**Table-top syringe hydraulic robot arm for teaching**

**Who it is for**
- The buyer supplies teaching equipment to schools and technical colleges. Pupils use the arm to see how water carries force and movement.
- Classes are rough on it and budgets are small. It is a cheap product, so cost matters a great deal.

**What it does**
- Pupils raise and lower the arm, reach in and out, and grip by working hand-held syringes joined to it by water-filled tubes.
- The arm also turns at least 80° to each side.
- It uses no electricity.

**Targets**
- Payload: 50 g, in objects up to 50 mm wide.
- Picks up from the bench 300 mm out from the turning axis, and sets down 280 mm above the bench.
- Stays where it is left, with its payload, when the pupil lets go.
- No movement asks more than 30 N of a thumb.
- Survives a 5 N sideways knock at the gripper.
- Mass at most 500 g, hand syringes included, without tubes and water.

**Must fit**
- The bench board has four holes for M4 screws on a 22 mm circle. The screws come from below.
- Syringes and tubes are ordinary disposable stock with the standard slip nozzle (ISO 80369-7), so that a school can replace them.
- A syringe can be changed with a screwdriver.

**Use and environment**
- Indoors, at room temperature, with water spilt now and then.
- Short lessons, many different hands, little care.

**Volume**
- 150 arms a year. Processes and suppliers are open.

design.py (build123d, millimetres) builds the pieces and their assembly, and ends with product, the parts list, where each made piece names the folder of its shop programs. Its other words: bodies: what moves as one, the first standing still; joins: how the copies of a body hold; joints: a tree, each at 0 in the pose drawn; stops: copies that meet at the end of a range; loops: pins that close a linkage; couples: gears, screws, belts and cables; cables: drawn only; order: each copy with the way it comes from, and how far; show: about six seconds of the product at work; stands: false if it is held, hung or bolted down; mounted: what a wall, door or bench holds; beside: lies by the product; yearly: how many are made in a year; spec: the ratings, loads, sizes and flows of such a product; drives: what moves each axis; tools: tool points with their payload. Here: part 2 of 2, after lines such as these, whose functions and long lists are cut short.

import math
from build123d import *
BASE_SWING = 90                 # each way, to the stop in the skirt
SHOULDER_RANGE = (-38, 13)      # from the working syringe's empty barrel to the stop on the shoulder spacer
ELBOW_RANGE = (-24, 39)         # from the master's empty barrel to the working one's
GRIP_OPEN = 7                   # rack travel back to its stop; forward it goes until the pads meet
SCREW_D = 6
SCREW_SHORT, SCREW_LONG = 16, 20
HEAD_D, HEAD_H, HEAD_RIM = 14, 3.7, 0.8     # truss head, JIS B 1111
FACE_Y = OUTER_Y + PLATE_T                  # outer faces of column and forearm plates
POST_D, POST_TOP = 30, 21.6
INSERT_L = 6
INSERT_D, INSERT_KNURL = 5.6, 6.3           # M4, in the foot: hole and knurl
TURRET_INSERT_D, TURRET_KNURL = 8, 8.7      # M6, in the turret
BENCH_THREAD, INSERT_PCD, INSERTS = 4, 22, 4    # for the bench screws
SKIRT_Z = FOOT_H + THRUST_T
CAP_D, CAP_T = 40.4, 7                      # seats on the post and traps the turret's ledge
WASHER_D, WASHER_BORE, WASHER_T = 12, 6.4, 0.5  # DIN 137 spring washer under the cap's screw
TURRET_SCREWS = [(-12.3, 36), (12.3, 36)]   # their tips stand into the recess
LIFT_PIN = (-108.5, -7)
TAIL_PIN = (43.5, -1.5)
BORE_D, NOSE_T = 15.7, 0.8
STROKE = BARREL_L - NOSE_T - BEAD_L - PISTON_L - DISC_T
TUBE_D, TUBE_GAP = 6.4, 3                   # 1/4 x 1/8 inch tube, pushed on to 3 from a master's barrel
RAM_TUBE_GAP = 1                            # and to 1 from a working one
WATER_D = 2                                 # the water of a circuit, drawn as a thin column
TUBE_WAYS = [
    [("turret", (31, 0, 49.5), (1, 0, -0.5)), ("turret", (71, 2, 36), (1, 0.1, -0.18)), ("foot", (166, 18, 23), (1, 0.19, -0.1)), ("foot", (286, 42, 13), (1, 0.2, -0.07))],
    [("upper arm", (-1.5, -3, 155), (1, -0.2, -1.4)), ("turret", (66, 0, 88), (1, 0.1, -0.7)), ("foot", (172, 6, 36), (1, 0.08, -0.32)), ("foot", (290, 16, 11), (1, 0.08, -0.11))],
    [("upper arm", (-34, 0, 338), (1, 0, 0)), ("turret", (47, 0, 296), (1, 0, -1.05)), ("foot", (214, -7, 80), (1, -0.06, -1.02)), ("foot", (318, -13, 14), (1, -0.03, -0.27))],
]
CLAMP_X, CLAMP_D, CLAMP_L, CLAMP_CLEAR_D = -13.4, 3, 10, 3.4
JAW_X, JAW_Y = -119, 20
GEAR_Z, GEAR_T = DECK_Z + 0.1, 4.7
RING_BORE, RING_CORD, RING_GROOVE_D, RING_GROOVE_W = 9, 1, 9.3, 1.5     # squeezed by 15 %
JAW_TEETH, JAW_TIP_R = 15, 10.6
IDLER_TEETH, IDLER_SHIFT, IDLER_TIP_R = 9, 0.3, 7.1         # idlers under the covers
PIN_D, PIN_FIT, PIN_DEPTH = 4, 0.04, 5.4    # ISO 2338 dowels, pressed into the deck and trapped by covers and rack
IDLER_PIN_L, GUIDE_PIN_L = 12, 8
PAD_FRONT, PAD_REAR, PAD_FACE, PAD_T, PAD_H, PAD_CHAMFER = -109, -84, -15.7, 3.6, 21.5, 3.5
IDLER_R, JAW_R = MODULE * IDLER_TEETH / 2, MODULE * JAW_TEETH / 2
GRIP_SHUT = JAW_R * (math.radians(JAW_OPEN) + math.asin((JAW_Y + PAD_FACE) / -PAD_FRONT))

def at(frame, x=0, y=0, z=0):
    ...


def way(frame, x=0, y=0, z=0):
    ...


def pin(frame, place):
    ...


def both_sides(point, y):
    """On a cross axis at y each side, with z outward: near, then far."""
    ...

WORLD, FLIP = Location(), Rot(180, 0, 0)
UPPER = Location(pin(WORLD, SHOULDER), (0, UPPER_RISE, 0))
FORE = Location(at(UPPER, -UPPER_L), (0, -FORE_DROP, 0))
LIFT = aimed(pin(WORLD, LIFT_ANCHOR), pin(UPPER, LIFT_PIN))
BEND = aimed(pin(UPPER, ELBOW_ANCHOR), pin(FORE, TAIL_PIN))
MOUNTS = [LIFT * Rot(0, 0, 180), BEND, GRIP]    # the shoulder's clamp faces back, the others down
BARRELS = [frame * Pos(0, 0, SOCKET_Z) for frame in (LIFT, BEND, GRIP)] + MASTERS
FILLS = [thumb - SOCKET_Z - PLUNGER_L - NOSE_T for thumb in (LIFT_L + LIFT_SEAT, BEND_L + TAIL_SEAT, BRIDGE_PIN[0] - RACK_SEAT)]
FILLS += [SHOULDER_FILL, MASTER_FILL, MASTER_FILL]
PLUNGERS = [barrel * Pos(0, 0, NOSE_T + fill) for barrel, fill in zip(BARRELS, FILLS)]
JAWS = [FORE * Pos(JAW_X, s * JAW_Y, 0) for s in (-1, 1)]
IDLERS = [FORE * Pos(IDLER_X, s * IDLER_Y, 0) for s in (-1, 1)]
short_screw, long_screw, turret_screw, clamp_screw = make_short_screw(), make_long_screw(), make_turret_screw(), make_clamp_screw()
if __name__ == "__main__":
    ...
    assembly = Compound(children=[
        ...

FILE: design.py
        Pos(0, 0, POST_TOP + CAP_T + WASHER_T) * long_screw,  # Long screw-7
        *[place * turret_screw for hole in TURRET_SCREWS for place in both_sides(pin(WORLD, hole), FACE_Y)],  # Turret screw
    ])


# ================================================================ product
def copies(name, *numbers):
    return [f"{name}-{n}" for n in numbers]


def pivots(*numbers):
    return copies("Pivot sleeve", *numbers) + copies("Short screw", *numbers)


def syringe(n):
    return [f"Barrel-{n}", f"Plunger-{n}", f"Piston-{n}"]


def made(name, material, colour):
    return {name: {"folder": name.lower().replace(" ", "_"), "material": material, "finish": colour}}


def truss_screw(length, grams, locking=True):
    return {"bought": f"truss head machine screw M{SCREW_D} x {length}, cross recess, head {HEAD_D}" + (", with nylon locking patch" if locking else ""),
            "material": "bolt steel 23MnB4", "finish": "zinc steel", "grams": grams,
            "threads": [{"male": True, "d": SCREW_D, "pitch": 1, "from": [0, 0, 0], "to": [0, 0, -length]}]}


def brass_insert(thread, pitch, hole, knurl, grams):
    return {"bought": f"brass heat-set insert M{thread} x {INSERT_L}, knurled {knurl} across, for a hole of {hole}", "material": "brass C360", "finish": "brass", "grams": grams,
            "threads": [{"male": False, "d": thread, "pitch": pitch, "from": [0, 0, 0], "to": [0, 0, -INSERT_L]}]}


def spring_steel(name, grams):
    return {"bought": name, "material": "spring steel", "finish": "bright steel", "grams": grams, "flexible": True}


def hinge(name, on, moves, point, axis, **more):
    return {"name": name, "type": "hinge", "on": on, "moves": moves, "at": point, "axis": axis, **more}


def slide(name, on, moves, n, travel, **more):
    """Along syringe n; positive is outward."""
    return {"name": name, "type": "slide", "on": on, "moves": moves, "at": PLUNGERS[n - 1].position, "axis": way(BARRELS[n - 1], z=1), "range": travel, **more}


def whole_stroke(n):
    return [-FILLS[n - 1], STROKE - FILLS[n - 1]]


def put(names, direction=None, travel=30):
    names = [names] if isinstance(names, str) else names
    return {"put": names, "from": direction, "travel": travel} if direction else {"put": names}


def mount(block, n):
    """Syringe n goes into its block, and the clamp is drawn shut on it."""
    return [put(block), put(f"Clamp nut-{n}", way(MOUNTS[n - 1], x=-1), 10), put(syringe(n), way(BARRELS[n - 1], z=1)),
            put(f"Clamp screw-{n}", way(MOUNTS[n - 1], y=1), 15)]


def pinned(near, far):
    """Sleeves go through the plates into the blocks' seats, and their screws follow."""
    return [put(copies(name, *numbers), side) for name in ("Pivot sleeve", "Short screw") for numbers, side in ((near, NEAR), (far, FAR))]


def sprung(n, side, other):
    """A friction pivot's screw goes in with its spring on its shank."""
    return [{"group": f"pivot screw {n}", "steps": [put(f"Long screw-{n}"), put(f"Pivot spring-{n}", other)]}, put(f"@pivot screw {n}", side)]


def tube(n, body, colour):
    """From the nozzle of working syringe n, which is on that body, to its master's."""
    start, end = BARRELS[n - 1], BARRELS[n + 2]
    return {"d": TUBE_D, "finish": colour,
            "through": [[body, at(start, z=-RAM_TUBE_GAP), way(start, z=-1)], *TUBE_WAYS[n - 1], ["foot", at(end, z=-TUBE_GAP), way(end, z=1)]]}


def water(n, body, rod):
    """The column of water inside tube n, from piston to piston."""
    start, end = PLUNGERS[n - 1], PLUNGERS[n + 2]
    return {"d": WATER_D, "finish": "clear",
            "through": [[rod, start.position, way(start, z=-1)], *tube(n, body, None)["through"], [f"{CIRCUITS[n - 1]} master rod", end.position, way(end, z=1)]]}


UP, DOWN, NEAR, FAR = [0, 0, 1], [0, 0, -1], [0, -1, 0], [0, 1, 0]
DECK_UP = way(FORE, z=1)
ORANGE, PALE_BLUE, BLUE, GREY, DARK_GREY = "#e07a00 plastic", "#a9c6d8 plastic", "#7ca3ba plastic", "#858585 plastic", "#636363 plastic"
SYRINGE = f"syringe 10 ml, Luer slip, bore {BORE_D} (hydraulic cylinder)"
BAR = 1.55                                  # 30 N on a piston
CIRCUITS = ("shoulder", "elbow", "grip")

product = {
    "name": "Syringe hydraulic robot arm",
    "yearly": 150,
    "pieces": {
        **made("Foot", "PETG", PALE_BLUE),
        **made("Swivel cap", "PETG", PALE_BLUE),
        **made("Thrust washer", "acetal (POM)", "white plastic"),
        **made("Turret", "PETG", "#2f4f98 plastic"),
        **made("Column plate", "plywood", "#a9c6d8 paint"),
        **made("Upper arm plate", "plywood", "#636363 paint"),
        **made("Forearm plate", "plywood", "#e07a00 paint"),
        **made("Spacer", "PETG", BLUE),
        **made("Shoulder spacer", "PETG", BLUE),
        **made("Friction washer", "cork", "cork"),
        **made("Shoulder trunnion", "PETG", GREY),
        **made("Elbow trunnion", "PETG", GREY),
        **made("Bridge", "PETG", GREY),
        **made("Shoulder crosshead", "PETG", BLUE),
        **made("Elbow crosshead", "PETG", BLUE),
        **made("Pivot sleeve", "aluminium 6061-T6", "aluminium"),
        **made("Jaw sleeve", "aluminium 6061-T6", "aluminium"),
        **made("Gripper body", "PETG", "#d9a000 plastic"),
        **made("Rack", "PETG", DARK_GREY),
        **made("Idler", "PETG", "#cfcfcf plastic"),
        **made("Left finger", "PETG", "#cfcfcf plastic"),
        **made("Right finger", "PETG", "#cfcfcf plastic"),
        **made("Left cover", "PETG", ORANGE),
        **made("Right cover", "PETG", ORANGE),
        "Barrel": {"bought": SYRINGE, "material": "PP", "finish": "#f48501 plastic", "grams": 2.9},
        "Plunger": {"bought": SYRINGE, "material": "PP", "finish": "#6c6c6c plastic", "grams": 3},
        "Piston": {"bought": SYRINGE, "material": "rubber", "finish": "black rubber", "grams": 0.7},
        "Short screw": truss_screw(SCREW_SHORT, 5.3),
        "Long screw": truss_screw(SCREW_LONG, 6),
        "Turret screw": truss_screw(SCREW_LONG, 6, locking=False),
        "Idler pin": {"bought": f"ISO2338 {PIN_D}x{IDLER_PIN_L}"},
        "Guide pin": {"bought": f"ISO2338 {PIN_D}x{GUIDE_PIN_L}"},
        "Clamp screw": {"bought": f"ISO7045 M{CLAMP_D}x{CLAMP_L}"},
        "Clamp nut": {"bought": f"ISO4032 M{CLAMP_D}"},
        "Insert": brass_insert(BENCH_THREAD, 0.7, INSERT_D, INSERT_KNURL, 0.8),
        "Turret insert": brass_insert(SCREW_D, 1, TURRET_INSERT_D, TURRET_KNURL, 1.4),
        "Spring washer": {"bought": f"DIN137 M{SCREW_D}"},
        "Pivot spring": spring_steel("wave spring washer 8 x 14 x 0.15, for 8 mm shaft, 25 N", 0.119),
        "Swivel spring": spring_steel("wave spring washer for bearing 6203, 39.6 x 33.2 x 0.5, 70 N", 1.436),
        "Nylon washer": {"bought": "plastic washer M8, 8.4 x 16 x 1, thin, nylon", "material": "pa66", "finish": "white nylon", "grams": 0.166},
        "Friction ring": {"bought": f"ORING {RING_BORE}x{RING_CORD}"},
    },
    "bodies": {
        # the masters' barrels lie loose on the bench or in a hand, and are counted with the foot
        "foot": ["Foot-1", "Thrust washer-1", "Swivel cap-1", "Swivel spring-1", "Spring washer-1", "Long screw-7", *copies("Insert", 1, 2, 3, 4), *copies("Barrel", 4, 5, 6)],
        "turret": ["Turret-1", "Thrust washer-2", *copies("Turret insert", 1, 2, 3, 4), *copies("Column plate", 1, 2), *copies("Turret screw", 1, 2, 3, 4)],
        "upper arm": [*copies("Upper arm plate", 1, 2), "Shoulder spacer-1", "Spacer-1", *copies("Pivot sleeve", 9, 10, 11, 12), *copies("Long screw", 1, 2, 3, 4),
                      *copies("Friction washer", 1, 2), *copies("Nylon washer", 1, 2), *copies("Pivot spring", 1, 2, 3, 4)],
        "forearm": [*copies("Forearm plate", 1, 2), "Bridge-1", "Barrel-3", "Clamp screw-3", "Clamp nut-3", "Gripper body-1", "Left cover-1", "Right cover-1", *copies("Guide pin", 1, 2),
                    *copies("Idler pin", 1, 2), *copies("Jaw sleeve", 1, 2), *copies("Friction ring", 1, 2), *copies("Long screw", 5, 6), *copies("Short screw", *range(9, 15))],
        "shoulder barrel": ["Shoulder trunnion-1", "Barrel-1", "Clamp screw-1", "Clamp nut-1", *pivots(1, 2)],
        "shoulder rod": ["Shoulder crosshead-1", "Plunger-1", "Piston-1", *pivots(3, 4)],
        "elbow barrel": ["Elbow trunnion-1", "Barrel-2", "Clamp screw-2", "Clamp nut-2", *pivots(5, 6)],
        "elbow rod": ["Elbow crosshead-1", "Plunger-2", "Piston-2", *pivots(7, 8)],
        "rack": ["Rack-1", "Plunger-3", "Piston-3"],
        "left idler": ["Idler-1"],
        "right idler": ["Idler-2"],
        "left jaw": ["Left finger-1"],
        "right jaw": ["Right finger-1"],
        **{f"{name} master rod": syringe(n)[1:] for n, name in enumerate(CIRCUITS, 4)},
    },
    "joins": [
        # the inserts are knurled, and are melted in with a hot tip
        *[[name, "Foot-1", "press"] for name in copies("Insert", 1, 2, 3, 4)],
        *[[name, "Turret-1", "press"] for name in copies("Turret insert", 1, 2, 3, 4)],
        *[[name, "Gripper body-1", "press"] for name in copies("Guide pin", 1, 2) + copies("Idler pin", 1, 2)],
        # epoxy, on bare wood
        *[[spacer, plate, "glue"] for spacer in ("Shoulder spacer-1", "Spacer-1") for plate in copies("Upper arm plate", 1, 2)],
        # a waxed screw draws each sleeve into its epoxy until the head stops on the gauge: the washer, an offcut of the outer plate and a 0.2 shim
        *[[name, "Shoulder spacer-1", "glue"] for name in copies("Pivot sleeve", 9, 10)],
        *[[name, "Spacer-1", "glue"] for name in copies("Pivot sleeve", 11, 12)],
        ["Barrel-1", "Shoulder trunnion-1", "clamp"], ["Barrel-2", "Elbow trunnion-1", "clamp"], ["Barrel-3", "Bridge-1", "clamp"],
        ["Plunger-1", "Shoulder crosshead-1", "snap"], ["Plunger-2", "Elbow crosshead-1", "snap"], ["Plunger-3", "Rack-1", "snap"],
    ],
    "joints": [
        hinge("base", "foot", "turret", [0, 0, SKIRT_Z], UP, range=[-BASE_SWING, BASE_SWING], holds_by=["Swivel spring-1", "Thrust washer-2"]),
        hinge("shoulder", "turret", "upper arm", UPPER.position, FAR, range=SHOULDER_RANGE, holds_by=["Friction washer-1", "Column plate-1"]),
        hinge("elbow", "upper arm", "forearm", FORE.position, FAR, range=ELBOW_RANGE, holds_by=["Nylon washer-1", "Forearm plate-1"]),
        slide("grip", "forearm", "rack", 3, [-GRIP_OPEN, GRIP_SHUT]),
        hinge("shoulder trunnion", "turret", "shoulder barrel", LIFT.position, FAR),
        slide("shoulder ram", "shoulder barrel", "shoulder rod", 1, whole_stroke(1)),
        hinge("elbow trunnion", "upper arm", "elbow barrel", BEND.position, FAR),
        slide("elbow ram", "elbow barrel", "elbow rod", 2, whole_stroke(2)),
        *[hinge(f"{side} idler", "forearm", f"{side} idler", at(place, z=GEAR_Z), DECK_UP) for side, place in zip(("left", "right"), IDLERS)],
        *[hinge(f"{side} jaw", "forearm", f"{side} jaw", at(place, z=GEAR_Z), DECK_UP) for side, place in zip(("left", "right"), JAWS)],
        *[slide(f"{name} master", "foot", f"{name} master rod", n, whole_stroke(n)) for n, name in enumerate(CIRCUITS, 4)],
    ],
    "stops": [
        *[{"joint": "base", "at": end, "between": ["Turret-1", "Foot-1"]} for end in (-BASE_SWING, BASE_SWING)],
        {"joint": "shoulder", "at": SHOULDER_RANGE[1], "between": ["Shoulder spacer-1", "Column plate-2"]},
        {"joint": "grip", "at": -GRIP_OPEN, "between": ["Rack-1", "Guide pin-1"]},
        {"joint": "grip", "at": GRIP_SHUT, "between": ["Left finger-1", "Right finger-1"]},
    ],
    "loops": [
        {"between": ["shoulder rod", "upper arm"], "at": pin(UPPER, LIFT_PIN), "axis": FAR},
        {"between": ["elbow rod", "forearm"], "at": pin(FORE, TAIL_PIN), "axis": FAR},
    ],
    "couples": [
        {"follows": "left idler", "drive": "grip", "ratio": math.degrees(1 / IDLER_R), "between": ["Idler-1", "Rack-1"]},
        {"follows": "right idler", "drive": "grip", "ratio": -math.degrees(1 / IDLER_R), "between": ["Idler-2", "Rack-1"]},
        {"follows": "left jaw", "drive": "left idler", "ratio": -IDLER_TEETH / JAW_TEETH, "between": ["Left finger-1", "Idler-1"]},
        {"follows": "right jaw", "drive": "right idler", "ratio": -IDLER_TEETH / JAW_TEETH, "between": ["Right finger-1", "Idler-2"]},
        # water in a tube, not a cable: what one plunger gives, its partner takes
        *[{"follows": f"{name} master", "drive": ram, "ratio": -1, "cable": True} for name, ram in zip(CIRCUITS, ("shoulder ram", "elbow ram", "grip"))],
    ],
    # The motor of each drive is a hand on its master. A thumb gives 25 N, 30 at most, and each piston takes 2.5.
    # Shoulder: lever 46 at least. With 50 g it lifts on 25 N, and let go it stays: the pistons hold 0.23 N m or more, the cork 0.35.
    # Elbow: it lifts by suction, about 0.7 bar and 0.9 at most, on a lever of 27 at least; pistons and washers hold 0.24 N m, and 50 g ask 0.19.
    # Grip: 25 N of thumb give 0.55 N a pad, and pistons and O-rings keep that; 50 g ask 0.27.
    "drives": [
        {"joint": "shoulder", "by": ["Barrel-1", "Plunger-1"], "rated": 0.9, "peak": 1.15, "speed": 20},
        {"joint": "elbow", "by": ["Barrel-2", "Plunger-2"], "rated": 0.29, "peak": 0.4, "speed": 25},
        {"joint": "grip", "by": ["Barrel-3", "Plunger-3"], "rated": 20, "peak": 25, "speed": 10},
    ],
    "tools": [{"on": "Gripper body-1", "at": at(FORE, JAW_X + (PAD_FRONT + PAD_REAR) / 2, 0, GEAR_Z + GEAR_T - PAD_H / 2), "payload_kg": 0.05}],
    # No electric supply. Three closed water circuits, 1.55 bar at 30 N, in 1/4 x 1/8 inch PVC tube:
    # yellow from master 4 to the shoulder, light blue from 5 to the elbow, grey from 6 to the gripper.
    "cables": [
        tube(1, "shoulder barrel", "#f7b401 plastic"), tube(2, "elbow barrel", "#96c6e3 plastic"), tube(3, "forearm", "#929292 plastic"),
        water(1, "shoulder barrel", "shoulder rod"), water(2, "elbow barrel", "elbow rod"), water(3, "forearm", "rack"),
    ],
    "order": [
        {"group": "foot", "steps": [put("Foot-1"), put(copies("Insert", 1, 2, 3, 4), DOWN, 10)]},
        {"group": "turret", "steps": [put("Turret-1"), put(copies("Turret insert", 1, 3), NEAR, 10), put(copies("Turret insert", 2, 4), FAR, 10)]},
        put("@foot"), put("Thrust washer-1", UP), put("@turret", UP),
        put("Thrust washer-2", UP), put("Swivel spring-1", UP), put("Swivel cap-1", UP), put("Spring washer-1", UP), put("Long screw-7", UP, 40),
        put("Column plate-2", FAR), put(copies("Turret screw", 2, 4), FAR),
        {"group": "upper arm", "steps": [
            put("Upper arm plate-2"), put(["Shoulder spacer-1", "Spacer-1"], NEAR), put("Upper arm plate-1", NEAR),
            put(copies("Pivot sleeve", 9, 11), NEAR, 10), put(copies("Pivot sleeve", 10, 12), FAR, 10),
            put("Friction washer-1", NEAR, 10), put("Friction washer-2", FAR, 10)]},
        put("@upper arm", NEAR, 70), *sprung(2, FAR, NEAR),
        put("Column plate-1", NEAR), put(copies("Turret screw", 1, 3), NEAR), *sprung(1, NEAR, FAR),
        put("Nylon washer-2", FAR, 10), put("Forearm plate-2", FAR), *sprung(4, FAR, NEAR),
        *[{"group": f"jaw sleeve {n}", "steps": [put(f"Jaw sleeve-{n}"), {"put": [f"Friction ring-{n}"], "from": -DECK_UP, "travel": 10}]} for n in (1, 2)],
        {"group": "gripper", "steps": [
            put("Gripper body-1"), put(copies("Guide pin", 1, 2) + copies("Idler pin", 1, 2), DECK_UP, 10), put("Rack-1", DECK_UP),
            put(copies("Idler", 1, 2), DECK_UP), put("@jaw sleeve 1", DECK_UP), put("@jaw sleeve 2", DECK_UP), put(["Left finger-1", "Right finger-1"], DECK_UP),
            put(["Left cover-1", "Right cover-1"], DECK_UP), put(copies("Long screw", 5, 6), DECK_UP)]},
        put("@gripper", NEAR, 90), put(copies("Short screw", 12, 14), FAR),
        put("Nylon washer-1", NEAR, 10), put("Forearm plate-1", NEAR, 50), put(copies("Short screw", 11, 13), NEAR), *sprung(3, NEAR, FAR),
        # Each circuit is filled on the bench, before its cylinder goes in. The tube is threaded through the trunnion and pushed on the
        # working syringe; that and the master are filled and bled with their nozzles up, set, and joined under water. Working syringe
        # and master then hold 8.5 and 2.9 ml for the shoulder, 5 and 3.5 for the elbow, and 5.2 and 3.5 for the grip.
        # The first two masters are passed out through the column's back. A cylinder comes out the same way, to be bled or changed.
        {"group": "shoulder cylinder", "steps": [*mount("Shoulder trunnion-1", 1), put("Shoulder crosshead-1", way(LIFT, x=-1))]},
        put("@shoulder cylinder", [-1, 0, 0], 55), *pinned((1, 3), (2, 4)),
        {"group": "elbow cylinder", "steps": [*mount("Elbow trunnion-1", 2), put("Elbow crosshead-1", way(BEND, x=-1))]},
        put("@elbow cylinder", way(BEND, x=1), 45), *pinned((5, 7), (6, 8)),
        {"group": "grip cylinder", "steps": mount("Bridge-1", 3)},
        put("@grip cylinder", DECK_UP, 40), put("Short screw-9", NEAR), put("Short screw-10", FAR),
        *[put(syringe(n), UP, 40) for n in (4, 5, 6)],
    ],
    "show": [
        {"move": {"grip": -GRIP_OPEN, "base": -20}, "seconds": 0.8},
        {"move": {"shoulder": -13, "elbow": -6}, "seconds": 1},
        {"move": {"grip": GRIP_SHUT}, "seconds": 0.7},
        {"move": {"shoulder": 10, "elbow": 35}, "seconds": 1.4},
        {"move": {"base": 35}, "seconds": 1},
        {"move": {"shoulder": -24, "elbow": 19}, "seconds": 1.2},
        {"move": {"grip": -GRIP_OPEN}, "seconds": 0.6},
        {"move": {"base": 0, "shoulder": 0, "elbow": 0, "grip": 0}, "seconds": 1.2},
    ],
    # the foot can't balance the arm: four M4 screws hold it from under the bench or a board
    "stands": False,
    "mounted": ["Foot-1"],
    "beside": [name for n in (4, 5, 6) for name in syringe(n)],
    "spec": {
        "grams": 430,
        "mates": [["Foot-1", f"PCD {INSERT_PCD}"]],
        "loads": [{"on": "Gripper body-1", "newtons": 0.75, "way": DOWN}, {"on": "Gripper body-1", "newtons": 5, "way": FAR},
                  *[{"in": f"Barrel-{n}", "bar": BAR} for n in range(1, 7)]],
        "flows": [{"of": "water", "bar": BAR, "in": at(BARRELS[n + 3], z=FILLS[n + 3] / 2), "out": at(BARRELS[n], z=FILLS[n] / 2), "bore": WATER_D} for n in range(3)],
    },
}
